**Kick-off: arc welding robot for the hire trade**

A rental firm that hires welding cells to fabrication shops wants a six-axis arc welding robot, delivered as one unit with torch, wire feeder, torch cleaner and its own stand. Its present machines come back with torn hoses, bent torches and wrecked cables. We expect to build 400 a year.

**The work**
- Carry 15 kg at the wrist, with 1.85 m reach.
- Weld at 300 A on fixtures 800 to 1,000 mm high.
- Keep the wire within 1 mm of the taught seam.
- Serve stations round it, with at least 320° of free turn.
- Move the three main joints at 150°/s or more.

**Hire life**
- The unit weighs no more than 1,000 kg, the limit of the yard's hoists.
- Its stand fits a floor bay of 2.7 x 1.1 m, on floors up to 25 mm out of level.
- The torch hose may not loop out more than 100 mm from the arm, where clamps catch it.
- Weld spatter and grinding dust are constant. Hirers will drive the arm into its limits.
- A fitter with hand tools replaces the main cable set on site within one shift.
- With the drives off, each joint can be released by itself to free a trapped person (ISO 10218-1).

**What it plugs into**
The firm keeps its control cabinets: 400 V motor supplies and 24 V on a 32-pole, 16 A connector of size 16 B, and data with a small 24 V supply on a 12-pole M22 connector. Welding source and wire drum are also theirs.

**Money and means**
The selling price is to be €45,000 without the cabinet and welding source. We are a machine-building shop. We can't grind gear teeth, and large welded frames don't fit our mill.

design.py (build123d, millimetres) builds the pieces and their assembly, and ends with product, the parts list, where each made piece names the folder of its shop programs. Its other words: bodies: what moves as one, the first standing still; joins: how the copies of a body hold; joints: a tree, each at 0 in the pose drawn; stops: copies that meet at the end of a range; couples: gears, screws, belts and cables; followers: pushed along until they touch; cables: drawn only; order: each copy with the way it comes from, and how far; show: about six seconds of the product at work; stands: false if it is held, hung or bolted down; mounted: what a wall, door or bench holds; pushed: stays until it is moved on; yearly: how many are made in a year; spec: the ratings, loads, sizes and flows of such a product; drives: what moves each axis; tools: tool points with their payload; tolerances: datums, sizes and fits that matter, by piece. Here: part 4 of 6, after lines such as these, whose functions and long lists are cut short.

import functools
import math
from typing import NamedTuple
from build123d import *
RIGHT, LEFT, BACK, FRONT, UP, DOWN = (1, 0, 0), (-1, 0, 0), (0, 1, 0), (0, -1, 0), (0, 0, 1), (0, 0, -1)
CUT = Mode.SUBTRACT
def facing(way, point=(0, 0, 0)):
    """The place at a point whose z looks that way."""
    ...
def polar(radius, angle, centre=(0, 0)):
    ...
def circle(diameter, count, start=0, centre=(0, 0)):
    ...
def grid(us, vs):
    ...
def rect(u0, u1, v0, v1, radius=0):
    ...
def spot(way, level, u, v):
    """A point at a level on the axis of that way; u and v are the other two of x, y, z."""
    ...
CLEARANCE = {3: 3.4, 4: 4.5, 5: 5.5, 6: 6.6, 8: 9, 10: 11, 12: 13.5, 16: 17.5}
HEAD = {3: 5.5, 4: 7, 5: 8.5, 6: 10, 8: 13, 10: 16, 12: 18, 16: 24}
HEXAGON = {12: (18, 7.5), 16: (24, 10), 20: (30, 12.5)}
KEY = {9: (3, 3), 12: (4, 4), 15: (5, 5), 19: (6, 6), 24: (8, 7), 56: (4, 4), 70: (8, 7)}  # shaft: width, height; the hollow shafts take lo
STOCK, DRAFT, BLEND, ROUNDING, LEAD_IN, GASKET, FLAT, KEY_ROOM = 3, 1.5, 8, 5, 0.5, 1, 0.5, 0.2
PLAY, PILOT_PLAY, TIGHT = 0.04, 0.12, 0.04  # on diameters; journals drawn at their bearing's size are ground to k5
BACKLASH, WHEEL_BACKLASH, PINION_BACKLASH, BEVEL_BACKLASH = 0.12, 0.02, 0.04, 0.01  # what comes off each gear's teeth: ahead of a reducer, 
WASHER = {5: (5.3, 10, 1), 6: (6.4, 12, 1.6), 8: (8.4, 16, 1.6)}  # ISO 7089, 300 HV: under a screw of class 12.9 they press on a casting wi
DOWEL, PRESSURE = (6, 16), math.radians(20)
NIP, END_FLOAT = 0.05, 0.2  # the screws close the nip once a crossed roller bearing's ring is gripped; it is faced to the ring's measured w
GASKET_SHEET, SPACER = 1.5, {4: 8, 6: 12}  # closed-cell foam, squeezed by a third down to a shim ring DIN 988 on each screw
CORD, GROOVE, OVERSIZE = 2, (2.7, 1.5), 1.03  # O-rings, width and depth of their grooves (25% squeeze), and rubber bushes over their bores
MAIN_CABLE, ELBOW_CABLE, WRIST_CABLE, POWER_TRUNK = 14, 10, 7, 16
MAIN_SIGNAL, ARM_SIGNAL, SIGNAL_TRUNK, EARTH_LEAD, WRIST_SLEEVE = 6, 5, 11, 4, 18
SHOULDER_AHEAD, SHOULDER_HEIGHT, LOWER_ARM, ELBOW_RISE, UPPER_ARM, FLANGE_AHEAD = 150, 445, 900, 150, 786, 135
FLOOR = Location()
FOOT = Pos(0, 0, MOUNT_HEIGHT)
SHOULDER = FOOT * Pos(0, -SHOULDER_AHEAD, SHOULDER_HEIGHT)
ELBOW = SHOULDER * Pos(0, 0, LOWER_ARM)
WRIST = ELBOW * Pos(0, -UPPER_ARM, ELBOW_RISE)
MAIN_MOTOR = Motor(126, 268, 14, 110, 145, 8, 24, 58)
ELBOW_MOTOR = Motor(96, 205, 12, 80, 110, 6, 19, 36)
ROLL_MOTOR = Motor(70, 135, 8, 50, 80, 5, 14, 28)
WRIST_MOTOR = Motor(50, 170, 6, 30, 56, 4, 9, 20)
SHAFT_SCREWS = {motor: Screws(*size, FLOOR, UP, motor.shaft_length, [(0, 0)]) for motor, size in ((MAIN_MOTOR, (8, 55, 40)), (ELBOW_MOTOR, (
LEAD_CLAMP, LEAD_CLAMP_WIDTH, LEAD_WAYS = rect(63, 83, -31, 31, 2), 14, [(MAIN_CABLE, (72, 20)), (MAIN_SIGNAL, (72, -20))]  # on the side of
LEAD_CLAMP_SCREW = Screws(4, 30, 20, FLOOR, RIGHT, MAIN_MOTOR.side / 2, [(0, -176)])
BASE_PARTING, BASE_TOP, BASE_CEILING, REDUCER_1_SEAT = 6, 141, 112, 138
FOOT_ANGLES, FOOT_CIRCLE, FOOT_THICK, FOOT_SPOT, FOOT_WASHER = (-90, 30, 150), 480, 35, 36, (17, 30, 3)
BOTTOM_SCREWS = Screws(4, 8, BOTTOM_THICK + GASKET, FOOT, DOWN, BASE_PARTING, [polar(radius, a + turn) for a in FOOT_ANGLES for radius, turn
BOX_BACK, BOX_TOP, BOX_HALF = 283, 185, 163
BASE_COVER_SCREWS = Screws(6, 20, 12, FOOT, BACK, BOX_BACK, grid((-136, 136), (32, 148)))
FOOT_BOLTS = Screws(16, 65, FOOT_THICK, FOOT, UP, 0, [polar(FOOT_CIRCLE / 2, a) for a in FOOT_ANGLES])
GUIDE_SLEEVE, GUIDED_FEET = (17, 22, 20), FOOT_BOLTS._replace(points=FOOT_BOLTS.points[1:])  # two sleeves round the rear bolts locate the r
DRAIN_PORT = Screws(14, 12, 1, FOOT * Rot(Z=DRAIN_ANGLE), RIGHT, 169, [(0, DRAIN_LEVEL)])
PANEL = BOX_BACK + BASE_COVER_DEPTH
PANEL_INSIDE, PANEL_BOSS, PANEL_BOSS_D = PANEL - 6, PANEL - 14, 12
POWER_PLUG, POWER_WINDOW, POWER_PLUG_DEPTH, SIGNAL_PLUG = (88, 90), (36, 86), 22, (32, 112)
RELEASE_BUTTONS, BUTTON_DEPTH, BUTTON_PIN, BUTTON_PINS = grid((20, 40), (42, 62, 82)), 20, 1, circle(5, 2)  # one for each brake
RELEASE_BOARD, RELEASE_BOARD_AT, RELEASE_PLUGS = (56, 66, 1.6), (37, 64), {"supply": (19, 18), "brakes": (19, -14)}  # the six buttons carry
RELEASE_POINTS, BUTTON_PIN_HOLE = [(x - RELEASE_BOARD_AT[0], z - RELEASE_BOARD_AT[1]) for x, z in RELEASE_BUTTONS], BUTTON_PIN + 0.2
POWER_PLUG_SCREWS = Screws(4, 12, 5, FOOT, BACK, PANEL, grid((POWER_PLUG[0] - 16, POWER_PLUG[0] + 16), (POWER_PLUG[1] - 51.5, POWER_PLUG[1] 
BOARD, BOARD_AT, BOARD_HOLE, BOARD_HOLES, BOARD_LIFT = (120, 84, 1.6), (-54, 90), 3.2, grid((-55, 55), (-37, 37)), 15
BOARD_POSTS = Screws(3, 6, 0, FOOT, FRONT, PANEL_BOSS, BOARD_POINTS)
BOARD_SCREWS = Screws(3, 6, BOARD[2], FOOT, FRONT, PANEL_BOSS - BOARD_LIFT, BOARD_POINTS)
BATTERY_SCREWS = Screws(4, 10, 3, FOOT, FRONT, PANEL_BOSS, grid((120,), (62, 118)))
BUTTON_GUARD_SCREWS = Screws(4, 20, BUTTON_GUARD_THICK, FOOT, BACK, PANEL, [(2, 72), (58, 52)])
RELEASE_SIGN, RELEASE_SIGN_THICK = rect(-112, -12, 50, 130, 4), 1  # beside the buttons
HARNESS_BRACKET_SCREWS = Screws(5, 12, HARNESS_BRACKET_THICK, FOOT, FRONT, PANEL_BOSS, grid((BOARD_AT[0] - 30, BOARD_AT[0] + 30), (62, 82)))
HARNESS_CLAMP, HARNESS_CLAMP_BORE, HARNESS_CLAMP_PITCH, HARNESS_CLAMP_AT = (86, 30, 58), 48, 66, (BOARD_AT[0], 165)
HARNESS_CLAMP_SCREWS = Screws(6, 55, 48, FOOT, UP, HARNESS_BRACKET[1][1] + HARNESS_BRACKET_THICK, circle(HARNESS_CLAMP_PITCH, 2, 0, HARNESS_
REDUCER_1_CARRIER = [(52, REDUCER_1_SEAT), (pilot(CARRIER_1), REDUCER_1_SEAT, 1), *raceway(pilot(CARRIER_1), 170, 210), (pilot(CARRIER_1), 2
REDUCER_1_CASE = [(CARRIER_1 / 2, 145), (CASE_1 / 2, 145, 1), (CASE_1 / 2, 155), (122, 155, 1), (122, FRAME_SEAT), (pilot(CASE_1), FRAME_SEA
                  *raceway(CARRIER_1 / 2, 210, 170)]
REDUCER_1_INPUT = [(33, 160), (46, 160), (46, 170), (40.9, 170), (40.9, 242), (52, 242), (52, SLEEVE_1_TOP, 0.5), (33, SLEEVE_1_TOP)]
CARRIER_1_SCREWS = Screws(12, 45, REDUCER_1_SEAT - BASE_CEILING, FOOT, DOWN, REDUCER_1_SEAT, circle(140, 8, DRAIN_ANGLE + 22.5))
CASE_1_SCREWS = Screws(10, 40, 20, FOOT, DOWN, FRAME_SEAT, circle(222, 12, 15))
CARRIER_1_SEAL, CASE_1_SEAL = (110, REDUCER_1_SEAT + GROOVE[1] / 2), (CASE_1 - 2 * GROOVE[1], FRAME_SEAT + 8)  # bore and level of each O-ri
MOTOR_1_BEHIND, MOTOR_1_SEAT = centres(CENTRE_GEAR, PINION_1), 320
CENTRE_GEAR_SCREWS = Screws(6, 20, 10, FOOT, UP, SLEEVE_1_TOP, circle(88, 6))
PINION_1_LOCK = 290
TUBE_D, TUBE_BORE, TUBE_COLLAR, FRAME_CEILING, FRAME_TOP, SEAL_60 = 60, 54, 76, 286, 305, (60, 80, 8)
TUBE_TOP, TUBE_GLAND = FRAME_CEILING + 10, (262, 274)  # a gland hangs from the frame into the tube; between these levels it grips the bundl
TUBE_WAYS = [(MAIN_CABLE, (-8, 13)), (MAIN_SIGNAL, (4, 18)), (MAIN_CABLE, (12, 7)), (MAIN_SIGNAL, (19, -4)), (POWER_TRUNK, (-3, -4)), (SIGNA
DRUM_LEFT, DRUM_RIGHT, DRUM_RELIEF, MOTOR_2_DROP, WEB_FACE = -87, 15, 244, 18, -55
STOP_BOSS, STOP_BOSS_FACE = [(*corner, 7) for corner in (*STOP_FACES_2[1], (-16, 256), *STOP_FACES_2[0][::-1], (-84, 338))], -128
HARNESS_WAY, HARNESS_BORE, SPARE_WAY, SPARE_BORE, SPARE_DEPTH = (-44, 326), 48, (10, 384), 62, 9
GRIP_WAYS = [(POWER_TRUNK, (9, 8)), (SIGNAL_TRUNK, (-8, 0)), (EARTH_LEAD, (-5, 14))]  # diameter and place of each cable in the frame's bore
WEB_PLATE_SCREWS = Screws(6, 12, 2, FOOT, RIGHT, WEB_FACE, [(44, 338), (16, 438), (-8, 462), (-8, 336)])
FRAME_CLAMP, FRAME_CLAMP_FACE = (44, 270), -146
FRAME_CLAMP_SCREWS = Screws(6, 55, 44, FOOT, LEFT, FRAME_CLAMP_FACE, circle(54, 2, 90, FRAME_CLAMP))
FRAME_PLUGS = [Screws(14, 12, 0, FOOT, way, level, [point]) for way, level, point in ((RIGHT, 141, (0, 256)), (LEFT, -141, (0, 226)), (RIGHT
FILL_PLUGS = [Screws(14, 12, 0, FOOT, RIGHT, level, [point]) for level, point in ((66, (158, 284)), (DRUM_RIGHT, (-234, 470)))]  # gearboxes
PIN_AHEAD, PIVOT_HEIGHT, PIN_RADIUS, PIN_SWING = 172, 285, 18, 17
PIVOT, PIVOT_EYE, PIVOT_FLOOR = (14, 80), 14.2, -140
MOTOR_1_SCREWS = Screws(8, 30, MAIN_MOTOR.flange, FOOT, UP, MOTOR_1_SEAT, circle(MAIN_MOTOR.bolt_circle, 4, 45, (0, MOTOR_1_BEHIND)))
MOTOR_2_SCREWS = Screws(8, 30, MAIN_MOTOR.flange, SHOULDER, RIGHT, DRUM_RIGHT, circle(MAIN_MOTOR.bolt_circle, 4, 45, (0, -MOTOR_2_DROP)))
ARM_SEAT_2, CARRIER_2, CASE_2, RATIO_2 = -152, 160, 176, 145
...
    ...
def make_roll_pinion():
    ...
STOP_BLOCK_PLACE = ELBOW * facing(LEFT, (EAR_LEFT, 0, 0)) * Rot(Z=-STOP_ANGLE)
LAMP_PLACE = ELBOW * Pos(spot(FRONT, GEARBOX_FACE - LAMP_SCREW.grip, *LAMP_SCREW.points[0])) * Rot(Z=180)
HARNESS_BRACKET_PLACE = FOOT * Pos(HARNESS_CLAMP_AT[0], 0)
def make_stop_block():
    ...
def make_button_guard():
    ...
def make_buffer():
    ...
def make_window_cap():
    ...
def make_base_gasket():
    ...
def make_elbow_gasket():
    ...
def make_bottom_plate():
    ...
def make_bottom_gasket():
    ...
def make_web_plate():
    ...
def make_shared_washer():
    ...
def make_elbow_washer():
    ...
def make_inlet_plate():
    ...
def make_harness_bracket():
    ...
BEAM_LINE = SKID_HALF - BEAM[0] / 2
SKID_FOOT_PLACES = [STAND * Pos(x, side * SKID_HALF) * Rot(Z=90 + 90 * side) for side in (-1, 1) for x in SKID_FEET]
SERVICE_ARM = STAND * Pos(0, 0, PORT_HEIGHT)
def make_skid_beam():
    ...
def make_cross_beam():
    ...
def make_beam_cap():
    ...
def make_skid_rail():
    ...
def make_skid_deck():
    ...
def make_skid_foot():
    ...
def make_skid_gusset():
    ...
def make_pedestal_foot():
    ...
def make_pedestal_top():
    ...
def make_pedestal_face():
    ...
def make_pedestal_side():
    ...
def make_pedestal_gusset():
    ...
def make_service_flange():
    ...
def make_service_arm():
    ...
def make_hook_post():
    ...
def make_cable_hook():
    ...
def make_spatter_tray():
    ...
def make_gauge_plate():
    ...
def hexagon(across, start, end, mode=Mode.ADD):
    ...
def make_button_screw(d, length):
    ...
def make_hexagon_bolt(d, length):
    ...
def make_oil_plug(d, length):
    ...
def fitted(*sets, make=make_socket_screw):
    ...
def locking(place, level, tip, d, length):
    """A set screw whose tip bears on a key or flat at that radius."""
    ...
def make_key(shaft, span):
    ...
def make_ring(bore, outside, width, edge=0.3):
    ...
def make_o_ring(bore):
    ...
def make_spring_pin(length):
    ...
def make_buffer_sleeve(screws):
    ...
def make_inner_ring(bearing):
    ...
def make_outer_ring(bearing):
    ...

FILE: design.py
def make_crossed_roller_bearing_inner_ring():
    p, h, c = CROSSED_ROLLER_BEARING_PITCH / 2, CROSSED_ROLLER_BEARING_ROLLER * 0.707, CROSSED_ROLLER_BEARING_B / 2
    with BuildPart() as ring:
        with BuildSketch(Plane.XZ):
            with BuildLine():
                Polyline((CROSSED_ROLLER_BEARING_D / 2, 0), (p - 0.25, 0), (p - 0.25, c - h), (p, c - h), (p + h, c), (p, c + h), (p - 0.25, c + h), (p - 0.25, CROSSED_ROLLER_BEARING_B), (CROSSED_ROLLER_BEARING_D / 2, CROSSED_ROLLER_BEARING_B), close=True)
            make_face()
        revolve(axis=Axis.Z)
        chamfer(ring.edges().filter_by(GeomType.CIRCLE).group_by(SortBy.RADIUS)[0], CROSSED_ROLLER_BEARING_B * 0.05)
        with BuildSketch(Plane.XZ):
            with Locations((CROSSED_ROLLER_BEARING_SEAM / 2, c)):
                Rectangle(0.8, CROSSED_ROLLER_BEARING_B * 0.04)
        revolve(axis=Axis.Z, mode=Mode.SUBTRACT)
    return ring.part


@functools.cache
def make_shaft_seal(size):
    shaft, bore, width = size[0] / 2, size[1] / 2, size[2]
    return lathe_piece([(shaft + 1, 0), (bore, 0), (bore, width, 0.5), (bore - 1.5, width), (bore - 1.5, 2), (shaft + 2.5, 2), (shaft + 2.5, width - 1), (shaft, width - 1.5), (shaft, width - 3)])


def make_end_cap(size):
    radius, width = size[0] / 2, size[1]
    return lathe_piece([(0, 0), (radius, 0, 0.5), (radius, width, 0.5), (radius - 2, width), (radius - 2, 2), (0, 2)])


def make_lock_nut(size):
    bore, outside, width = size
    with BuildPart() as nut:
        add(make_ring(bore, outside, width, width / 7))
        with PolarLocations(outside / 2, 4):
            Box(0.3 * (outside - bore), width / 2, 3 * width, mode=CUT)
    return nut.part


def make_preload_nut():
    bore, outside, width = PRELOAD_NUT
    with BuildPart() as nut:
        add(Pos(0, 0, 1) * make_lock_nut((bore, outside, width - 1)))
        swell(rect(bore / 2, bore / 2 + 3, 0, 1))  # the nose bears on the inner ring alone
    return nut.part


def motor_stations(motor):
    """Levels behind the flange: the winding's room, the end shield, the brake, the resolver and the end cover."""
    return [-round(motor.length * share) for share in (0.08, 0.62, 0.69, 0.84, 0.87, 0.94, 0.98)]


def motor_bearing(motor):
    return motor.shaft + 1, 2 * motor.shaft + 4, round(motor.length * 0.055)


def socket_height(motor):
    return max(0.14 * motor.side, WRIST_CABLE + 2)


def motor_sockets(motor):
    """The middles of the power socket and the resolver socket."""
    return [Vector((motor.side + socket_height(motor)) / 2, way * 0.16 * motor.side, -0.91 * motor.length) for way in (-1, 1)]

def motor_seals(motor, places):
    """The O-rings in the flanges."""
    return [place * Pos(0, 0, -GROOVE[1] / 2) * make_o_ring(motor.seal) for place in places]


@functools.cache
def make_motor_case(motor):
    front, back, shield, brake, _, _, end = motor_stations(motor)
    half, room, (journal, bore, width) = motor.side / 2, 0.41 * motor.side, motor_bearing(motor)
    notch = motor.bolt_circle / 2 * math.cos(math.radians(45)) - HEAD[motor.screw] / 2 - 0.6
    square = rect(-half, half, -half, half, 0.12 * motor.side)
    with BuildPart() as case:
        pad(square, UP, 0, brake + 1)
        pad(inset(square, 0.8), UP, brake + 1, brake)
        pad(square, UP, brake, -motor.length, edge=2)
        for u, v in grid((-1, 1), (-1, 1)):
            pad(rect(u * notch, u * motor.side, v * notch, v * motor.side, HEAD[motor.screw] / 2), UP, -motor.flange, -motor.length, mode=CUT)
        turned([(0, 0), (motor.spigot / 2, 0), (motor.spigot / 2, 3, 0.5), (0, 3)])
        turned([(0, 3), (journal * 0.8, 3), (journal * 0.8, front + width), (bore / 2, front + width), (bore / 2, front), (room, front), (room, back), (bore / 2, back), (bore / 2, back - width),
                (journal * 0.8, back - width), (journal * 0.8, shield), (room, shield), (room, brake), (0.6 * room, brake), (0.6 * room, end), (0, end)], mode=CUT)
        rod(axes(UP, circle(motor.bolt_circle, 4, 45)), CLEARANCE[motor.screw], 0, -motor.flange, CUT)
        face_groove(motor.seal, 0, -1)
        with Locations(*motor_sockets(motor)):
            Box(socket_height(motor), 0.2 * motor.side, 0.1 * motor.length)
        if motor == MAIN_MOTOR:
            rod(axes(UP, grid((-half + 12, half - 12), (-28, 28))), 7, -motor.length, -motor.length - 2)  # screws of the end cover
            tapped(FLOOR, LEAD_CLAMP_SCREW)
    return case.part


@functools.cache
def make_motor_stator(motor):
    front, back = motor_stations(motor)[:2]
    room, gap, head = 0.41 * motor.side, 0.24 * motor.side, 0.07 * motor.length
    return lathe_piece([(gap, front - head), (gap + 1, front - head), (gap + 1, front - 2, 1), (room - 2, front - 2, 2), (room - 2, front - head), (room, front - head),
                        (room, back + head), (room - 2, back + head), (room - 2, back + 2, 2), (gap + 1, back + 2, 1), (gap + 1, back + head), (gap, back + head)])


@functools.cache
def make_motor_brake(motor):
    _, _, shield, brake = motor_stations(motor)[:4]
    room, bore = 0.41 * motor.side, motor.shaft / 2 + 2
    return lathe_piece([(room - 2, shield), (room, shield), (room, brake), (bore, brake), (bore, shield - 5), (room - 2, shield - 5)])


@functools.cache
def make_motor_resolver(motor):
    start, end = motor_stations(motor)[4:6]
    return lathe_piece(rect(0.14 * motor.side, 0.246 * motor.side, end, start, 0.5))


@functools.cache
def make_motor_rotor(motor):
    """Shaft with magnets, brake disc and resolver rotor."""
    front, back, shield, _, start, end, _ = motor_stations(motor)
    journal, magnets, head, disc, core = motor_bearing(motor)[0] / 2, 0.24 * motor.side - 0.6, 0.07 * motor.length, 0.41 * motor.side - 3, 0.14 * motor.side - 0.4
    with BuildPart() as rotor:
        turned([(0, motor.shaft_length), (motor.shaft / 2, motor.shaft_length, 0.5), (motor.shaft / 2, 2), (journal, 2), (journal, front), (journal + 1, front), (journal + 1, front - head), (magnets, front - head),
                (magnets, back + head), (journal + 1, back + head), (journal + 1, back), (journal, back), (journal, shield - 0.2), (disc, shield - 0.2), (disc, shield - 4.8), (journal, shield - 4.8),
                (journal, start), (core, start), (core, end), (0, end)])
        if motor.shaft in KEY:
            key_shape(motor.shaft, (round(0.36 * motor.shaft_length), motor.shaft_length - 3))
        else:
            flat(motor.shaft, 6, motor.shaft_length)
        if motor in SHAFT_SCREWS:
            tapped(FLOOR, SHAFT_SCREWS[motor])
    return rotor.part


def motor_bearings(motor, places):
    front, back = motor_stations(motor)[:2]
    bearing = motor_bearing(motor)
    return [place * Pos(0, 0, level) * make_ring(*bearing) for place in places for level in (front, back - bearing[2])]


def make_reducer_case(profile, place, screws, seal, sunk=0):
    bore, level = seal
    with BuildPart() as case:
        turned(profile)
        swell(rect(bore / 2, bore, level - GROOVE[0] / 2, level + GROOVE[0] / 2), mode=CUT)
        cleared(place, screws, sunk)
    return case.part


def make_turn_carrier():
    with BuildPart() as carrier:
        turned(REDUCER_1_CARRIER)
        face_groove(CARRIER_1_SEAL[0], REDUCER_1_SEAT, 1)
        tapped(FOOT, CARRIER_1_SCREWS)
    return carrier.part


def make_tapped_part(profile, place, screws, pins=None):
    with BuildPart() as piece:
        turned(profile)
        tapped(place, screws)
        if pins:
            dowelled(place, pins)
    return piece.part


def make_keyed_pinion(profile, motor, start, end):
    with BuildPart() as gear:
        turned(profile)
        keyway(motor.shaft, start, end)
    return gear.part


def make_reducer_input(profile, motor):
    return make_keyed_pinion(profile, motor, profile[-1][1], profile[-2][1])


def make_hypoid_pinion():
    return make_keyed_pinion(HYPOID_PINION, WRIST_MOTOR, HYPOID_PINION[-2][1], HYPOID_PINION[-3][1])


def make_tilt_ring_gear():
    with BuildPart() as ring:
        turned(HYPOID_5_RING)
        cleared(AXIS_5, HYPOID_SCREWS)
    return ring.part


def make_spin_ring_gear():
    with BuildPart() as ring:
        turned(HYPOID_6_RING)
        keyway(CROSS_BEARING[0], RING_6_SEAT, RING_6_END)
    return ring.part


def make_bevel_gear(which):
    """A straight mitre gear with the apex of its pitch cone at the origin; the pinion (0) has a tooth on +x, the wheel (1) a gap."""
    pitch, slant, toe = BEVEL_MODULE * BEVEL_TEETH / 2, math.sqrt(0.5), 0.7

    def heel(height):
        return pitch + height * slant, pitch - height * slant

    def flank(height, side):
        radius, count = pitch / slant + height * BEVEL_MODULE, BEVEL_TEETH / slant
        half = math.pi / count - half_gap(BEVEL_MODULE, count, BEVEL_BACKLASH, radius)
        across, level = heel(height * BEVEL_MODULE)
        return Vector(*polar(across, side * math.degrees(half) / slant), level)

    points = [flank(height, side) for side in (-1, 1) for height in (-1.4, -0.85, -0.55, -0.25, 0, 0.3, 0.65, 1)[::-side]]
    tooth = Solid.make_loft([Wire.make_polygon([p * (size * 2 * pitch / (p.X + p.Z)) for p in points]) for size in (0.99, toe + 0.01)], ruled=True)
    (root, root_level), (web, web_level) = heel(-1.25 * BEVEL_MODULE), heel(-1.6 * BEVEL_MODULE)
    with BuildPart() as gear:
        turned([(BEVEL_BORE / 2, web_level * toe), (web * toe, web_level * toe), (root * toe, root_level * toe), (root, root_level), (web, web_level), (web, web_level + 2), (BEVEL_HUB / 2, web_level + 2),
                (BEVEL_HUB / 2, BEVEL_BACK), (BEVEL_BORE / 2, BEVEL_BACK)])
        pin_hole(BEVEL_LOCK)
        add([Rot(Z=(k + which / 2) * 360 / BEVEL_TEETH) * tooth for k in range(BEVEL_TEETH)])
    return gear.part


def make_cable_clamp(size, bore, pitch, grip):
    (length, width, height), screws = size, axes(UP, circle(pitch, 2))
    with BuildPart() as clamp:
        pad(rect(-length / 2, length / 2, -width / 2, width / 2, 4), UP, 0, height, edge=2)
        rod(facing(BACK, (0, 0, height / 2)), bore, -width, width, CUT)
        rod(screws, CLEARANCE[6], 0, height, CUT)
        rod(screws, HEAD[6] + 1, grip, height + 1, CUT)
    return clamp.part


def make_p_clip_band():
    r, b = P_CLIP_D / 2 + P_CLIP_LINER + P_CLIP_T / 2, P_CLIP_BEND + P_CLIP_T / 2  # to the middle of the band: the loop, the upper leg's bend
    zl, zu = r + P_CLIP_T / 2, 1.5 * P_CLIP_T + 0.2
    fall = math.asin((zl - zu - b) / (r + b))
    xb = (r + b) * math.cos(fall)
    deg = math.degrees(fall)
    with BuildPart() as band:
        with BuildLine(Plane.XZ) as path:
            Line((P_CLIP_END, P_CLIP_T / 2), (0, P_CLIP_T / 2))
            CenterArc((0, zl), r, -90, -270 - deg)
            CenterArc((xb, zu + b), b, 180 - deg, 90 + deg)
            Line((xb, zu), (P_CLIP_END, zu))
        with BuildSketch(Plane(origin=(P_CLIP_END, 0, P_CLIP_T / 2), x_dir=(0, 1, 0), z_dir=(-1, 0, 0))):
            Rectangle(P_CLIP_W, P_CLIP_T)
        sweep(path=path.line)
        with Locations((P_CLIP_HX, 0)):
            Cylinder(P_CLIP_HOLE / 2, 10, mode=Mode.SUBTRACT)
        fillet(band.edges().filter_by(Axis.Z).group_by(Axis.X)[-1], 0.4 * P_CLIP_W)  # the legs' rounded ends
    return band.part


def make_p_clip_liner():
    r = P_CLIP_D / 2 + P_CLIP_LINER  # the band's inside
    zl = r + P_CLIP_T
    with BuildPart() as liner:
        with BuildSketch(Plane.YZ) as channel:  # a channel that grips the band's edges
            with Locations((0, (P_CLIP_T + P_CLIP_LINER - 0.8) / 2)):
                Rectangle(P_CLIP_WIDE, P_CLIP_T + P_CLIP_LINER + 0.8)
            with Locations((0, P_CLIP_T / 2)):
                Rectangle(P_CLIP_W + 0.1, P_CLIP_T + 0.1, mode=Mode.SUBTRACT)
            with Locations((0, -0.5)):
                Rectangle(P_CLIP_W - 4, 1.2, mode=Mode.SUBTRACT)
        extrude(amount=P_CLIP_RUN)
        revolve(channel.sketch, axis=Axis((0, 0, zl), (0, 1, 0)), revolution_arc=P_CLIP_ARC)
        split(bisect_by=Plane.XY)  # the screw presses the lips flat on the face below
    return liner.part


HOLDER_PLACES = [FOOT * Pos(CONDUIT_X, y, z) * Rot(Z=turn) for (y, z), turn in zip(CONDUIT_ENDS, (0, 180))]


def make_conduit_holder():
    with BuildPart() as holder:
        pad([(-HOLDER_REACH, -24, 3), (-30, -48, 6), (42, -48, 24), (42, 48, 24), (-30, 48, 6), (-HOLDER_REACH, 24, 3)], UP, -16, 16)
        turned([(0, -30), (42, -30, 1), (42, -24, 1), (34, -24), (34, 26), (42, 26, 1), (42, 32, 1), (0, 32)])
        rod(FLOOR, CONDUIT_D + 1, -30, 32, CUT)
        tapped(HOLDER_PLACES[0], HOLDER_SCREWS[0])
    return holder.part


def make_supply_coupling():
    """Block with the sockets for welding current, gas, air and feeder control."""
    with BuildPart() as block:
        pad(rect(384, 500, 222, 280, 8), RIGHT, COUPLING_SCREWS.level, 50)
        rod(axes(RIGHT, [(500, 252)]), 84, 60, 120)
        rod(axes(BACK, [(72, 252), (106, 252)]), 22, 500, 556)
        turned([(0, 30), (4, 30), (4, 54), (14, 54, 1), (14, 62, 2), (0, 62)], facing((0, 1, 1), (90, 500, 252)))  # clamping knob
        rod([facing((0, lean, -1), (x, 500, 252)) for x, lean in ((74, 1), (106, 0))], 12, 30, 68)  # nipples for gas and air
        tapped(FOOT, COUPLING_SCREWS)
    return block.part


def barbed(bore, depth):
    """The shank of a rubber bush, with two barbs that the bore presses flat."""
    return [(bore / 2, -depth), (OVERSIZE * bore / 2, -0.65 * depth), (bore / 2, -0.65 * depth), (OVERSIZE * bore / 2, -0.3 * depth), (bore / 2, -0.3 * depth), (bore / 2, 0)]


def make_grommet(bore, wall, way):
    """A flanged rubber bush; without a way through it is a blanking plug."""
    return lathe_piece([(way / 2, -wall), *barbed(bore, wall), (0.64 * bore, 0), (0.64 * bore, 4, 1), (0.45 * bore, 4), (0.45 * bore, 7, 0.5), (way / 2, 7)])


def make_blanking_plug():
    with BuildPart() as plug:
        add(make_grommet(SPARE_BORE - 2, 8, 0))
        with Locations((0, 0, 5)), PolarLocations(31, 12):
            Box(10, 3, 2)  # ribs
    return plug.part


def make_edge_bush(bore, way):
    return lathe_piece([(way / 2, -12), *barbed(bore, 12), (bore / 2 + 3, 0), (bore / 2 + 3, 3, 1), (way / 2, 3, 1.5)])


def make_tube_grommet():
    (floor, top), skirt, shank, bore = TUBE_GLAND, TUBE_BORE / 2 - 1, TUBE_TOP + 1, TUBE_D + 4
    with BuildPart() as gland:
        turned([(0, floor), (skirt, floor, 1), (skirt, shank), (bore / 2, shank), (OVERSIZE * bore / 2, shank + 2), (bore / 2 + TIGHT, shank + 2), (bore / 2 + TIGHT, FRAME_TOP),
                (bore / 2 + 4, FRAME_TOP), (bore / 2 + 4, FRAME_TOP + 3, 1), (bore / 2 - 3, FRAME_TOP + 3), (skirt - 3, shank + 2), (skirt - 3, top), (0, top)])
        for d, point in TUBE_WAYS:
            rod(Pos(*point), d, floor, top, CUT)
    return gland.part


def make_cable_grip():
    with BuildPart() as grip:
        turned([(0, -16), (OVERSIZE * HARNESS_BORE / 2, -16), (OVERSIZE * HARNESS_BORE / 2, 0, 1.5), (0, 0)])
        for d, point in GRIP_WAYS:
            rod(Pos(*point), d, -16, 0, CUT)  # the bore squeezes each way shut on its cable
    return grip.part


def make_lead_clamp():
    level = LEAD_CLAMP_SCREW.points[0][1]
    with BuildPart() as clamp:
        pad(LEAD_CLAMP, UP, level - LEAD_CLAMP_WIDTH / 2, level + LEAD_CLAMP_WIDTH / 2)
        for d, point in LEAD_WAYS:
            rod(Pos(*point, level), d, -LEAD_CLAMP_WIDTH, LEAD_CLAMP_WIDTH, CUT)
        cleared(FLOOR, LEAD_CLAMP_SCREW)
    return clamp.part


def make_drain_coupling():
    with BuildPart() as coupling:
        turned([(0, -DRAIN_PORT.length), (DRAIN_PORT.d / 2, -DRAIN_PORT.length, 1), (DRAIN_PORT.d / 2, 9), (9, 9), (9, 20, 1), (0, 20)])
        hexagon(17, 0, 6)
        rod(FLOOR, 8, -DRAIN_PORT.length, 6, CUT)  # up to its valve
    return coupling.part


def make_junction_block():
    with BuildPart() as block:
        pad(JUNCTION, BACK, SEAM, JUNCTION_BACK)
        for place in axes(BACK, HARNESS_INLETS):
            turned([(0, SOCKET_END), (PLUG_THREAD / 2, SOCKET_END, 1), (PLUG_THREAD / 2, SEAM), (0, SEAM)], place)
        for d, way, level, point in TAIL_GLANDS:
            rod(axes(way, [point]), d, level, level + 3)
        cleared(ELBOW, JUNCTION_SCREWS)
    return block.part


def make_harness_plug():
    ring, shell = PLUG_MOUTH - 16, PLUG_END + 10
    with BuildPart() as plug:
        turned([(0, SOCKET_END), (PLUG_THREAD / 2, SOCKET_END), (PLUG_THREAD / 2, PLUG_MOUTH, 0.5), (PLUG_D / 2, PLUG_MOUTH, 1), (PLUG_D / 2, ring, 1), (13, ring), (13, shell), (11, shell), (11, PLUG_END, 1), (0, PLUG_END)])
        hexagon(27, shell, PLUG_END + 3)
    return plug.part


def make_power_plug():
    with BuildPart() as plug:
        pad(shifted(rect(-22, 22, -57, 57, 4), *POWER_PLUG), BACK, PANEL, PANEL + POWER_PLUG_SCREWS.grip)
        pad(inset(power_window(), -3), BACK, PANEL, PANEL + 30, edge=1)
        pad(inset(power_window(), 1), BACK, PANEL, PANEL - POWER_PLUG_DEPTH)
        pad(inset(power_window(), 1), BACK, PANEL + 14, PANEL + 30, mode=CUT)
        rod(axes(BACK, shifted(grid(range(-9, 10, 6), range(-28, 29, 8)), *POWER_PLUG)), 2.5, PANEL + 14, PANEL + 25)
        cleared(FOOT, POWER_PLUG_SCREWS)
    return plug.part


def make_panel_part(neck, head, height, depth):
    """A round socket, button, lamp or union whose threaded neck passes through a panel at z = 0."""
    return lathe_piece([(0, -depth), (neck / 2, -depth, 0.5), (neck / 2, 0), (head / 2, 0), (head / 2, 0.35 * height, 1), (0.38 * head, 0.35 * height), (0.38 * head, height, 1), (0, height)])


def make_release_button():
    shoulder = PANEL_INSIDE - PANEL
    with BuildPart() as button:
        turned([(0, -BUTTON_DEPTH), (7.5, -BUTTON_DEPTH), (7.5, shoulder), (6, shoulder), (6, 4, 0.5), (4.5, 4), (4.5, 4.5), (0, 4.5)])
        rod(axes(UP, BUTTON_PINS), BUTTON_PIN, -BUTTON_DEPTH, -BUTTON_DEPTH - 3)
    return button.part


def make_nut(d, across, height):
    with BuildPart() as nut:
        hexagon(across, 0, height)
        rod(FLOOR, d, 0, height, CUT)
    return nut.part


def make_lamp():
    with BuildPart() as lamp:
        swell([(0, -12), (6, -12), (6, 0), (14, 0), (14, 40, 20), (4, 60, 3), (0, 60)])
    return lamp.part


def make_board_post():
    with BuildPart() as post:
        hexagon(5.5, 0, BOARD_LIFT)
        rod(FLOOR, 3, 0, -BOARD_POSTS.length)
        rod(FLOOR, 3, BOARD_LIFT, BOARD_LIFT - 7, CUT)
    return post.part


def make_measurement_board():
    width, height, thickness = BOARD
    return plate(rect(-width / 2, width / 2, -height / 2, height / 2), thickness, [(BOARD_HOLE, BOARD_HOLES)])


def make_release_board():
    width, height, thickness = RELEASE_BOARD
    return plate(rect(-width / 2, width / 2, -height / 2, height / 2), thickness, [(BUTTON_PIN_HOLE, [pin for point in RELEASE_POINTS for pin in shifted(BUTTON_PINS, *point)])])


def make_battery():
    (x, low), (_, high) = BATTERY_SCREWS.points
    with BuildPart() as pack:
        pad(rect(x - 11, x + 11, low - 6, high + 6, 4), BACK, PANEL_BOSS, PANEL_BOSS - BATTERY_SCREWS.grip)
        pad(rect(x - 11, x + 11, low + 4, high - 4, 4), BACK, PANEL_BOSS, PANEL_BOSS - 38, edge=3)
        cleared(FOOT, BATTERY_SCREWS)
    return pack.part


def make_release_sign():
    with BuildPart() as sign:
        pad(RELEASE_SIGN, BACK, PANEL, PANEL + RELEASE_SIGN_THICK)
    return sign.part


def make_release_battery():
    """The case holds the cells, and the lead with its plug."""
    with BuildPart() as pack:
        pad(SERVICE_FLANGE, BACK, COLUMN_HALF, COLUMN_HALF + RELEASE_BATTERY_SCREWS.grip)
        pad(RELEASE_BATTERY, BACK, COLUMN_HALF, COLUMN_HALF + RELEASE_BATTERY_DEPTH, edge=4)
        cleared(STAND, RELEASE_BATTERY_SCREWS)
    return pack.part


def make_feeder_case():
    (left, front, _), _, (right, back, _), _ = FEEDER
    with BuildPart() as case:
        pad(FEEDER, UP, FEEDER_FLOOR, FEEDER_DRIVE_SCREWS.level)
        for side, depth in ((left, 3), (right, -3)):
            for y, z in grid((front + 28, front + 138), (FEEDER_FLOOR + 48, FEEDER_FLOOR + 122)):
                pad(rect(y, y + 86, z, z + 20, 4), RIGHT, side, side + depth, mode=CUT)  # louvres
            rod(axes(RIGHT, grid((front + 38, back - 38), (FEEDER_FLOOR + 11,))), 9, side, side - depth)  # screws of the side panel
        pad(rect(front - 10, front + 16, FEEDER_FLOOR - 10, FEEDER_FLOOR + 32, 3), RIGHT, left, right, mode=CUT)
        rod(AXIS_4_ON_ELBOW, 44, front, front - 8)
        tapped(ELBOW, FEEDER_SCREWS, FEEDER_DRIVE_SCREWS)
    return case.part


def make_feeder_drive():
    """The four-roll drive's deck, with its two pressure knobs."""
    (left, front, _), _, (right, back, _), _ = FEEDER
    top = FEEDER_FLOOR + FEEDER_HEIGHT
    with BuildPart() as drive:
        pad(FEEDER, UP, FEEDER_DRIVE_SCREWS.level, top, edge=4)
        cleared(ELBOW, FEEDER_DRIVE_SCREWS)
        rod(axes(UP, grid((0,), (front + 36, back - 36))), 34, top, top + 8)
        for y in range(front + 56, back - 20, 32):
            pad(rect(y, y + 20, top - 38, top - 10, 3), RIGHT, right, right - 4, mode=CUT)
    return drive.part


def torch_path():
    """The centre line of the swan neck."""
    with BuildLine(Plane.YZ, mode=Mode.PRIVATE) as path:
        straight = Line((TORCH_MOUNT[0][1], 0), (TORCH_MOUNT[0][1] - NECK_STRAIGHT, 0))
        centre = (TORCH_MOUNT[0][1] - NECK_STRAIGHT, -NECK_RADIUS)
        end = polar(NECK_RADIUS, 90 + NECK_ANGLE, centre)
        ThreePointArc(straight @ 1, polar(NECK_RADIUS, 90 + NECK_ANGLE / 2, centre), end)
        Line(end, polar(NECK_TIP, 180 + NECK_ANGLE, end))
    return path.wire()


def make_torch_neck():
    path = torch_path()
    nozzle = Plane(path @ 1, x_dir=RIGHT, z_dir=path % 1).location
    with BuildPart() as neck:
        with BuildSketch(Plane(path @ 0, z_dir=FRONT)):
            Circle(10)
        sweep(path=path)
        turned([(0, -80), (14, -80, 1), (14, -60, 1), (11, -60), (11, -14), (8.5, 0), (0, 0)], nozzle)
        turned([(3, -14), (7, -14), (7, 1), (3, 1)], nozzle, CUT)  # the gas nozzle round the contact tip
    return neck.part


def make_cleaner_case():
    with BuildPart() as case:
        pad(rect(-100, 100, -42, 42, 4), UP, 0, CLEANER_SCREWS.grip)
        pad(rect(-78, 78, 0, 200, 10), BACK, 50, -110)
        pad([(-46, -34, 4), (46, -34, 4), (46, 36), (78, 62), (78, 120), (-78, 120), (-78, 62), (-46, 36)], BACK, -110, -116)
        for side in (-1, 1):
            pad(rect(side * 60, side * 78, 150, 240, 3), BACK, 50, -110)
        pad(rect(100, 140, -20, 120, 3), BACK, -60, -100)  # chute for the wire ends
        pad(rect(70, 110, 80, 120), BACK, -60, -100)
        cleared(CLEANER, CLEANER_SCREWS)
        tapped(CLEANER, JAW_SCREWS, CUTTER_SCREWS, REGULATOR_SCREWS, AIR_MOTOR_SCREWS)
    return case.part


def make_cleaner_clamp():
    with BuildPart() as clamp:
        pad(rect(-58, 58, -106, 20, 3), UP, 200, 238)
        rod(Pos(0, -60), 30, 206, 238, CUT)
        rod(axes(BACK, grid((-28, 28), (216,))), 14, -106, -112)
        turned([(0, 238), (4, 238), (4, 284), (0.5, 296), (0, 296)], Pos(36, -10))  # pointer for the tool point check
        cleared(CLEANER, JAW_SCREWS)
    return clamp.part


def make_cleaner_cutter():
    with BuildPart() as cutter:
        pad(rect(78, 158, 120, 184, 3), BACK, -40, -108)
        rod(axes(BACK, grid((116, 146), (138, 168))), 11, -108, -113)
        cleared(CLEANER, CUTTER_SCREWS)
    return cutter.part


def make_cleaner_regulator():
    with BuildPart() as regulator:
        turned([(0, 76), (4, 76), (4, 96), (16, 110), (16, 160), (24, 160), (24, 222, 3), (17, 222), (17, 262, 3), (0, 262)], Pos(-118, -80))
        pad(rect(-118, -78, 170, 200), BACK, -70, -90)
        pad(rect(-84, -78, 170, 200), BACK, -36, -90)
        cleared(CLEANER, REGULATOR_SCREWS)
    return regulator.part


def make_cleaner_motor():
    with BuildPart() as motor:
        turned([(0, -110), (15, -110, 2), (15, 118, 3), (0, 118)], Pos(0, -140))
        pad(rect(-25, 25, 30, 76, 3), BACK, -116, -164)
        cleared(CLEANER, AIR_MOTOR_SCREWS)
    return motor.part


# ---------------------------------------------------------------- Assembly

def lifted(place, level):
    return place * Pos(0, 0, level)


def flipped(place, level):
    return place * Pos(0, 0, level) * Rot(X=180)


def on(link, way, level, u=0, v=0):
    return link * facing(way, spot(way, level, u, v))


def sealed(place, seal):
    return lifted(place, seal[1]) * make_o_ring(seal[0])


def pinned(which):
    return BEVEL_PLACES[which] * facing(RIGHT, (-BEVEL_HUB / 2, 0, BEVEL_LOCK)) * Rot(Z=90) * make_spring_pin(BEVEL_HUB)


def copies(piece, places):
    return [place * piece for place in places]


def washers(screws):
    return copies(make_ring(*WASHER[screws.d], 0.1), screws.places(screws.grip))


def spacers(*sets):
    return copies(make_ring(sets[0].d + 0.1, SPACER[sets[0].d], GASKET, 0.1), [place for screws in sets for place in screws.places()])


SQUEEZE = (GASKET_SHEET - GASKET) / 2
MAIN_MOTORS = [on(FOOT, DOWN, MOTOR_1_SEAT, 0, MOTOR_1_BEHIND) * Rot(Z=90), flipped(DRIVE_2, DRUM_RIGHT)]
MAIN_ROTORS = [flipped(DRIVE_1, MOTOR_1_SEAT), MAIN_MOTORS[1]]
MOTOR_3, MOTOR_4, ROTOR_4 = flipped(AXIS_3, EAR_RIGHT), on(ELBOW, FRONT, MOTOR_4_SEAT, *MOTOR_4_CENTRE), flipped(DRIVE_4, MOTOR_4_SEAT)
WRIST_ROTORS = [flipped(place, WRIST_MOTOR_SEAT) for place in WRIST_DRIVES]
WRIST_MOTORS = [place * Rot(Z=180) for place in WRIST_ROTORS]
LAY_BEARINGS = [lifted(LAY_AXIS, GEARBOX_FLOOR - END_FLOAT), flipped(LAY_AXIS, GEARBOX_FACE)]
CROSSED_ROLLERS = [lifted(AXIS_5, WRIST_FACE), lifted(AXIS_6, BARREL_FACE)]
PINION_BEARINGS = [end(place, level) for place in WRIST_DRIVES for end, level in zip((lifted, flipped), PINION_SEATS)]
CROSS_BEARINGS = [lifted(AXIS_5, HUB_5_FACE), flipped(AXIS_5, HUB_5_END)]
STOP_PIN_PLACE = FOOT * Pos(0, -PIN_AHEAD, PIVOT_HEIGHT)
INPUT_2_SCREW, INPUT_3_SCREW = SHAFT_SCREWS[MAIN_MOTOR]._replace(link=MAIN_ROTORS[1]), SHAFT_SCREWS[ELBOW_MOTOR]._replace(link=MOTOR_3)
LEAD_CLAMP_SCREWS = [LEAD_CLAMP_SCREW._replace(link=place) for place in MAIN_MOTORS]
CLAMPS = [on(SHOULDER, LEFT, CLAMP_FACE - k * CLAMP[2], 0, level) for k in (0, 1) for level in CLAMP_LEVELS] + [
    on(ELBOW, BACK, SEAM, *ELBOW_CLAMP) * Rot(Z=90), on(FOOT, LEFT, FRAME_CLAMP_FACE, *FRAME_CLAMP) * Rot(Z=90)]
BUFFERS = BUFFER_2_SCREWS.places() + [place * Rot(Z=180) for place in BUFFER_3_SCREWS.places()]
SIGNAL_PLACE, *BUTTON_PLACES = [on(FOOT, BACK, PANEL, *point) for point in (SIGNAL_PLUG, *RELEASE_BUTTONS)]

DOWELS = [on(link, BACK, level - DOWEL[1] / 2, *point) for link, level, points in (
    (WRIST, WRIST_JOINT, WRIST_DOWELS[:1]), (WRIST, -FLANGE_AHEAD, [FLANGE_DOWEL]), (ELBOW, GEARBOX_FACE, GEAR_COVER_DOWELS[:1]), (WRIST, BARREL_JOINT, BARREL_DOWELS[:1])) for point in points]
DOWELS += [place for pins in (RING_DOWEL, STOP_BLOCK_DOWELS, TILT_DOWELS) for place in pins.places(-pins.grip)]
DIAMOND_PINS = [on(link, FRONT, level, *point) for link, level, point in (
    (ELBOW, GEARBOX_FACE, GEAR_COVER_DOWELS[1]), (WRIST, TORCH_SEAT, TORCH_DOWEL.points[0]), (WRIST, WRIST_JOINT, WRIST_DOWELS[1]), (WRIST, BARREL_JOINT, BARREL_DOWELS[1]))]
DIAMOND_PINS += [place * Rot(Z=90) for pins in HUB_DOWELS for place in pins.places()]
CLIP_PLACE = on(WRIST, RIGHT, CLIP_SCREW.level, CLIP_AT) * Rot(Z=90)
UNION_PLACES = [on(ELBOW, BACK, UNION_LEVEL, *point) for point in UNIONS]
LAMP_SEAT = LAMP_PLACE * Pos(0, -LAMP_BEHIND, LAMP_BRACKET[1][1])
SKID_LEVEL = SKID_CLEAR + BEAM[1] / 2
BEAM_CAPS = [on(STAND, way, end, y, SKID_LEVEL) for way, end in zip((LEFT, RIGHT), SKID_ENDS) for y in (-BEAM_LINE, BEAM_LINE)] + [on(SERVICE_ARM, LEFT, SERVICE_END)]

if __name__ == "__main__":
    assembly = Compound(children=[
        *copies(make_skid_beam(), [STAND * Pos(0, y, SKID_LEVEL) for y in (-BEAM_LINE, BEAM_LINE)]),  # Skid beam
        *copies(make_cross_beam(), [STAND * Pos(x, 0, SKID_LEVEL) * Rot(Z=90) for x in CROSS_BEAMS]),  # Cross beam
        *copies(make_beam_cap(), BEAM_CAPS),  # Beam cap
        *copies(make_skid_rail(), [STAND * Pos(0, y) for y in (-BEAM_LINE, BEAM_LINE)]),  # Skid rail
        lifted(STAND, SKID_TOP) * make_skid_deck(),  # Skid deck-1
        *copies(make_skid_foot(), SKID_FOOT_PLACES),  # Skid foot
        *copies(make_skid_gusset(), [on(place, RIGHT, (side * SKID_GUSSET_PITCH - WALL) / 2, 0, SKID_FOOT_THICK) for place in SKID_FOOT_PLACES for side in (-1, 1)]),  # Skid gusset
        *fitted(*[LEVELLING_BOLT._replace(link=place) for place in SKID_FOOT_PLACES], make=make_hexagon_bolt),  # Levelling bolt
        *copies(make_nut(20, HEXAGON[20][0], 18), [LEVELLING_BOLT._replace(link=place).places()[0] for place in SKID_FOOT_PLACES]),  # Levelling nut
        lifted(STAND, SKID_TOP + PLATE) * make_pedestal_foot(),  # Pedestal foot-1
        *copies(make_pedestal_face(), [on(STAND * Rot(Z=turn), FRONT, WALL - COLUMN_HALF) for turn in (0, 180)]),  # Pedestal face
        *copies(make_pedestal_side(), [on(STAND * Rot(Z=turn), RIGHT, SIDE_HALF - WALL) for turn in (0, 180)]),  # Pedestal side
        *copies(make_pedestal_gusset(), [on(STAND * Rot(Z=turn), RIGHT, x) for turn in (180, 0) for x in (-COLUMN_HALF, COLUMN_HALF - WALL)]),  # Pedestal gusset
        lifted(STAND, COLUMN_TOP) * make_pedestal_top(),  # Pedestal top-1
        *fitted(PEDESTAL_BOLTS, make=make_hexagon_bolt),  # Pedestal bolt
        on(STAND, RIGHT, -SIDE_HALF - WALL) * make_service_flange(),  # Service flange-1
        SERVICE_ARM * make_service_arm(),  # Service arm-1
        STAND * Pos(POST_X, 0) * make_hook_post(),  # Hook post-1
        on(STAND, FRONT, WALL / 2, POST_X - POST[0] / 2, POST_TOP) * make_cable_hook(),  # Cable hook-1
        *fitted(SERVICE_BOLTS),  # Service arm screw
        *fitted(*PORT_SCREWS, make=make_button_screw),  # Port screw
        STAND * make_release_battery(),  # Release battery-1
        *fitted(RELEASE_BATTERY_SCREWS),  # Release battery screw
        STAND * Pos(CLEANER_X, -BEAM[0] / 2, TRAY_FLOOR) * make_spatter_tray(),  # Spatter tray-1
        *fitted(TRAY_SCREWS),  # Tray screw
        on(STAND, FRONT, BEAM[0] / 2 + GAUGE_SCREWS.grip) * make_gauge_plate(),  # Gauge plate-1
        *fitted(GAUGE_SCREWS),  # Gauge screw
        CLEANER * make_cleaner_case(),  # Cleaner case-1
        CLEANER * make_cleaner_clamp(),  # Cleaner clamp-1
        CLEANER * make_cleaner_cutter(),  # Cleaner cutter-1
        CLEANER * make_cleaner_regulator(),  # Cleaner regulator-1
        CLEANER * make_cleaner_motor(),  # Cleaner air motor-1
        *fitted(JAW_SCREWS),  # Jaw screw
        *fitted(CUTTER_SCREWS),  # Cutter screw
        *fitted(REGULATOR_SCREWS),  # Regulator screw
        *fitted(AIR_MOTOR_SCREWS),  # Air motor screw
        *fitted(CLEANER_SCREWS),  # Cleaner screw

        FOOT * make_base(),  # Base-1
        *fitted(FOOT_BOLTS._replace(grip=FOOT_THICK + FOOT_WASHER[2])),  # Foot bolt
        *copies(make_ring(*FOOT_WASHER), FOOT_BOLTS.places(FOOT_THICK)),  # Foot washer
        *copies(make_ring(*GUIDE_SLEEVE, 1), GUIDED_FEET.places(-GUIDE_SLEEVE[2] / 2)),  # Guide sleeve
        FOOT * make_cable_tube(),  # Cable tube-1
        on(FOOT, RIGHT, WEB_FACE, *HARNESS_WAY) * make_cable_grip(),  # Cable grip-1
        HARNESS_BRACKET_PLACE * make_harness_bracket(),  # Harness bracket-1
        *fitted(HARNESS_BRACKET_SCREWS),  # Harness bracket screw
        on(FOOT, UP, HARNESS_CLAMP_SCREWS.level, *HARNESS_CLAMP_AT) * make_cable_clamp(HARNESS_CLAMP, HARNESS_CLAMP_BORE, HARNESS_CLAMP_PITCH, HARNESS_CLAMP_SCREWS.grip),  # Harness clamp-1
        *fitted(HARNESS_CLAMP_SCREWS),  # Harness clamp screw
        DRAIN_PORT.places(DRAIN_PORT.grip)[0] * make_drain_coupling(),  # Drain coupling-1
        FOOT * make_tube_grommet(),  # Tube grommet-1
        lifted(FOOT, BASE_PARTING - BOTTOM_SCREWS.grip) * make_bottom_plate(),  # Bottom plate-1
        lifted(FOOT, BASE_PARTING - GASKET_SHEET + SQUEEZE) * make_bottom_gasket(),  # Bottom gasket-1
        *spacers(BOTTOM_SCREWS),  # Bottom gasket spacer
        *fitted(BOTTOM_SCREWS, make=make_button_screw),  # Bottom screw
        on(FOOT, FRONT, BOX_BACK + GASKET + SQUEEZE) * make_base_gasket(),  # Base gasket-1
        *spacers(BASE_COVER_SCREWS, ELBOW_COVER_SCREWS),  # Cover gasket spacer
        FOOT * make_base_cover(),  # Base cover-1
        *fitted(BASE_COVER_SCREWS),  # Base cover screw
        FOOT * make_power_plug(),  # Power socket-1
        *fitted(POWER_PLUG_SCREWS),  # Power socket screw
        SIGNAL_PLACE * make_panel_part(22, 32, 26, 18),  # Signal socket-1
        flipped(SIGNAL_PLACE, PANEL_INSIDE - PANEL) * make_nut(22, 26, 2.5),  # Panel nut-1
        *copies(make_release_button(), BUTTON_PLACES),  # Brake release button
        *copies(make_nut(12, 14, 3), BUTTON_PLACES),  # Button nut
        FOOT * make_button_guard(),  # Button guard-1
        FOOT * make_release_sign(),  # Release sign-1
        *fitted(BUTTON_GUARD_SCREWS),  # Button guard screw
        on(FOOT, FRONT, PANEL - BUTTON_DEPTH, *RELEASE_BOARD_AT) * make_release_board(),  # Release board-1
        *copies(make_board_post(), BOARD_POSTS.places()),  # Board post
        on(FOOT, FRONT, BOARD_SCREWS.level, *BOARD_AT) * make_measurement_board(),  # Measurement board-1
        *fitted(BOARD_SCREWS),  # Board screw
        FOOT * make_battery(),  # Battery-1
        *fitted(BATTERY_SCREWS),  # Battery screw
        *copies(make_ring(5.3, 10, 1), EARTH_PLACES),  # Toothed lock washer
        *copies(make_ring(5.3, 11, 1), [lifted(place, 1) for place in EARTH_PLACES]),  # Earth terminal
        *fitted(*EARTH_SCREWS),  # Earth screw

        FOOT * make_turn_carrier(),  # Turn reducer carrier-1
        sealed(FOOT, CARRIER_1_SEAL),  # Turn carrier seal-1
        FOOT * make_reducer_case(REDUCER_1_CASE, FOOT, CASE_1_SCREWS, CASE_1_SEAL),  # Turn reducer case-1
        sealed(FOOT, CASE_1_SEAL),  # Turn case seal-1
        FOOT * make_tapped_part(REDUCER_1_INPUT, FOOT, CENTRE_GEAR_SCREWS),  # Turn reducer input-1
        *fitted(CARRIER_1_SCREWS),  # Turn carrier screw
        *fitted(CASE_1_SCREWS),  # Turn case screw
        FOOT * make_centre_gear(),  # Centre gear-1
        *fitted(CENTRE_GEAR_SCREWS),  # Centre gear screw
        DRIVE_1 * make_turn_pinion(),  # Turn pinion-1
        locking(DRIVE_1, PINION_1_LOCK, key_top(MAIN_MOTOR.shaft), 6, 8),  # Set screw M6-1
        FOOT * make_frame(),  # Frame-1
        flipped(FOOT, FRAME_CEILING + SEAL_60[2]) * make_shaft_seal(SEAL_60),  # Shaft seal 60-1
        STOP_PIN_PLACE * make_stop_pin(),  # Stop pin-1
        on(FOOT, FRONT, PIVOT_FLOOR - 1, 0, PIVOT_HEIGHT) * make_ring(0, PIVOT[0] + TIGHT / 2, PIVOT[1], 1),  # Stop pivot-1
        on(FOOT, RIGHT, WEB_FACE) * make_web_plate(),  # Web plate-1
        *fitted(WEB_PLATE_SCREWS),  # Web plate screw
        on(FOOT, RIGHT, WEB_FACE + WEB_PLATE_SCREWS.grip, *SPARE_WAY) * make_blanking_plug(),  # Blanking plug-1
        on(FOOT, LEFT, STOP_BOSS_FACE, *HARNESS_WAY) * make_edge_bush(HARNESS_BORE, HARNESS_BORE - 6),  # Frame grommet-1
        *copies(make_motor_case(MAIN_MOTOR), MAIN_MOTORS),  # Main motor case
        *copies(make_motor_stator(MAIN_MOTOR), MAIN_MOTORS),  # Main motor stator
        *copies(make_motor_brake(MAIN_MOTOR), MAIN_MOTORS),  # Main motor brake
        *copies(make_motor_resolver(MAIN_MOTOR), MAIN_MOTORS),  # Main motor resolver
        *motor_bearings(MAIN_MOTOR, MAIN_MOTORS),  # Main motor bearing
        *copies(make_motor_rotor(MAIN_MOTOR), MAIN_ROTORS),  # Main motor rotor
        *motor_seals(MAIN_MOTOR, MAIN_MOTORS),  # Main motor seal
        *fitted(MOTOR_1_SCREWS),  # Turn motor screw
        *fitted(MOTOR_2_SCREWS),  # Shoulder motor screw
        *copies(make_lead_clamp(), MAIN_MOTORS),  # Lead clamp
        *fitted(*LEAD_CLAMP_SCREWS),  # Lead clamp screw

        AXIS_2 * make_reducer_case(REDUCER_2_CASE, AXIS_2, CASE_2_SCREWS, CASE_2_SEAL, 14),  # Shoulder reducer case-1
        sealed(AXIS_2, CASE_2_SEAL),  # Shoulder case seal-1
        AXIS_2 * make_tapped_part(REDUCER_2_CARRIER, AXIS_2, ARM_2_SCREWS, HUB_DOWELS[0]),  # Shoulder reducer carrier-1
        DRIVE_2 * make_reducer_input(REDUCER_2_INPUT, MAIN_MOTOR),  # Shoulder reducer input-1
        *fitted(INPUT_2_SCREW),  # Shoulder input screw
        *fitted(CASE_2_SCREWS),  # Shoulder case screw
        SHOULDER * make_lower_arm(),  # Lower arm-1
        flipped(AXIS_2, ARM_SEAT_2 - HUB_PLATE) * make_shared_washer(),  # Shared washer-1
        *fitted(ARM_2_SCREWS),  # Shoulder hub screw
        lifted(AXIS_2, HUB_2_FACE) * make_end_cap(CAP_2),  # Shoulder cap-1
        flipped(AXIS_3, ARM_SEAT_3 - HUB_3_PLATE) * make_elbow_washer(),  # Elbow washer-1
        *fitted(ARM_3_SCREWS),  # Elbow hub screw
        lifted(AXIS_3, HUB_3_FACE) * make_end_cap(CAP_3),  # Elbow cap-1
        *copies(make_window_cap(), [on(SHOULDER, RIGHT, face, 0, level) for level, face in zip(WINDOW_LEVELS, WINDOW_SEATS)]),  # Window cap
        *copies(make_buffer(), BUFFERS),  # Buffer
        *copies(make_buffer_sleeve(BUFFER_2_SCREWS), BUFFERS),  # Buffer sleeve
        *fitted(BUFFER_2_SCREWS, BUFFER_3_SCREWS),  # Buffer screw
        *copies(make_cable_clamp(CLAMP, CLAMP_BORE, CLAMP_PITCH, CLAMP[2]), CLAMPS),  # Cable clamp
        *fitted(ARM_CLAMP_SCREWS),  # Arm clamp screw
        *fitted(ELBOW_CLAMP_SCREWS),  # Elbow clamp screw
        *fitted(FRAME_CLAMP_SCREWS),  # Frame clamp screw
        *fitted(*FRAME_PLUGS, *ELBOW_PLUGS, *FILL_PLUGS, make=make_oil_plug),  # Oil plug

        AXIS_3 * make_reducer_case(REDUCER_3_CASE, AXIS_3, CASE_3_SCREWS, CASE_3_SEAL, 8),  # Elbow reducer case-1
        sealed(AXIS_3, CASE_3_SEAL),  # Elbow case seal-1
        AXIS_3 * make_tapped_part(REDUCER_3_CARRIER, AXIS_3, ARM_3_SCREWS, HUB_DOWELS[1]),  # Elbow reducer carrier-1
        AXIS_3 * make_reducer_input(REDUCER_3_INPUT, ELBOW_MOTOR),  # Elbow reducer input-1
        *fitted(INPUT_3_SCREW),  # Elbow input screw
        *fitted(CASE_3_SCREWS),  # Elbow case screw
        ELBOW * make_elbow_housing(),  # Elbow housing-1
        MOTOR_3 * make_motor_case(ELBOW_MOTOR),  # Elbow motor case-1
        MOTOR_3 * make_motor_stator(ELBOW_MOTOR),  # Elbow motor stator-1
        MOTOR_3 * make_motor_brake(ELBOW_MOTOR),  # Elbow motor brake-1
        MOTOR_3 * make_motor_resolver(ELBOW_MOTOR),  # Elbow motor resolver-1
        *motor_bearings(ELBOW_MOTOR, [MOTOR_3]),  # Elbow motor bearing
        MOTOR_3 * make_motor_rotor(ELBOW_MOTOR),  # Elbow motor rotor-1
        *motor_seals(ELBOW_MOTOR, [MOTOR_3]),  # Elbow motor seal
        *fitted(MOTOR_3_SCREWS),  # Elbow motor screw
        STOP_BLOCK_PLACE * make_stop_block(),  # Stop block-1
        *fitted(STOP_BLOCK_SCREWS),  # Stop block screw
        on(ELBOW, FRONT, APRON_FACE) * make_inlet_plate(),  # Inlet plate-1
        *fitted(INLET_SCREWS),  # Inlet screw
        ELBOW * make_junction_block(),  # Junction block-1
        *fitted(JUNCTION_SCREWS),  # Junction screw
        *copies(make_harness_plug(), [ELBOW * place for place in axes(BACK, HARNESS_INLETS)]),  # Harness plug
        on(ELBOW, DOWN, CHAMBER[0][1] + 1, *CHAMBER_INLET) * make_grommet(CHAMBER_INLET_BORE, 12, WRIST_SLEEVE),  # Grommet-1
        on(ELBOW, FRONT, SEAM + GASKET + SQUEEZE) * make_elbow_gasket(),  # Elbow gasket-1
        ELBOW * make_elbow_cover(),  # Elbow cover-1
        *fitted(ELBOW_COVER_SCREWS),  # Elbow cover screw

        MOTOR_4 * make_motor_case(ROLL_MOTOR),  # Roll motor case-1
        MOTOR_4 * make_motor_stator(ROLL_MOTOR),  # Roll motor stator-1
        MOTOR_4 * make_motor_brake(ROLL_MOTOR),  # Roll motor brake-1
        MOTOR_4 * make_motor_resolver(ROLL_MOTOR),  # Roll motor resolver-1
        *motor_bearings(ROLL_MOTOR, [MOTOR_4]),  # Roll motor bearing
        ROTOR_4 * make_motor_rotor(ROLL_MOTOR),  # Roll motor rotor-1
        *motor_seals(ROLL_MOTOR, [MOTOR_4]),  # Roll motor seal
        *fitted(MOTOR_4_SCREWS),  # Roll motor screw
        DRIVE_4 * make_roll_pinion(),  # Roll pinion-1
        locking(DRIVE_4, PINION_4_LOCK, ROLL_MOTOR.shaft / 2 - FLAT, 5, 6),  # Set screw M5-1
        LAY_AXIS * make_layshaft(),  # Layshaft-1
        LAY_AXIS * make_key(15, LAY_KEY),  # Layshaft key-1
        LAY_AXIS * make_lay_wheel(),  # Lay wheel-1
        *copies(make_outer_ring(LAY_BEARING), LAY_BEARINGS),  # Lay bearing outer
        *copies(make_inner_ring(LAY_BEARING), LAY_BEARINGS),  # Lay bearing inner
        AXIS_4 * make_hollow_shaft(),  # Hollow shaft-1
        AXIS_4 * make_key(70, SHAFT_4_KEY),  # Roll key-1
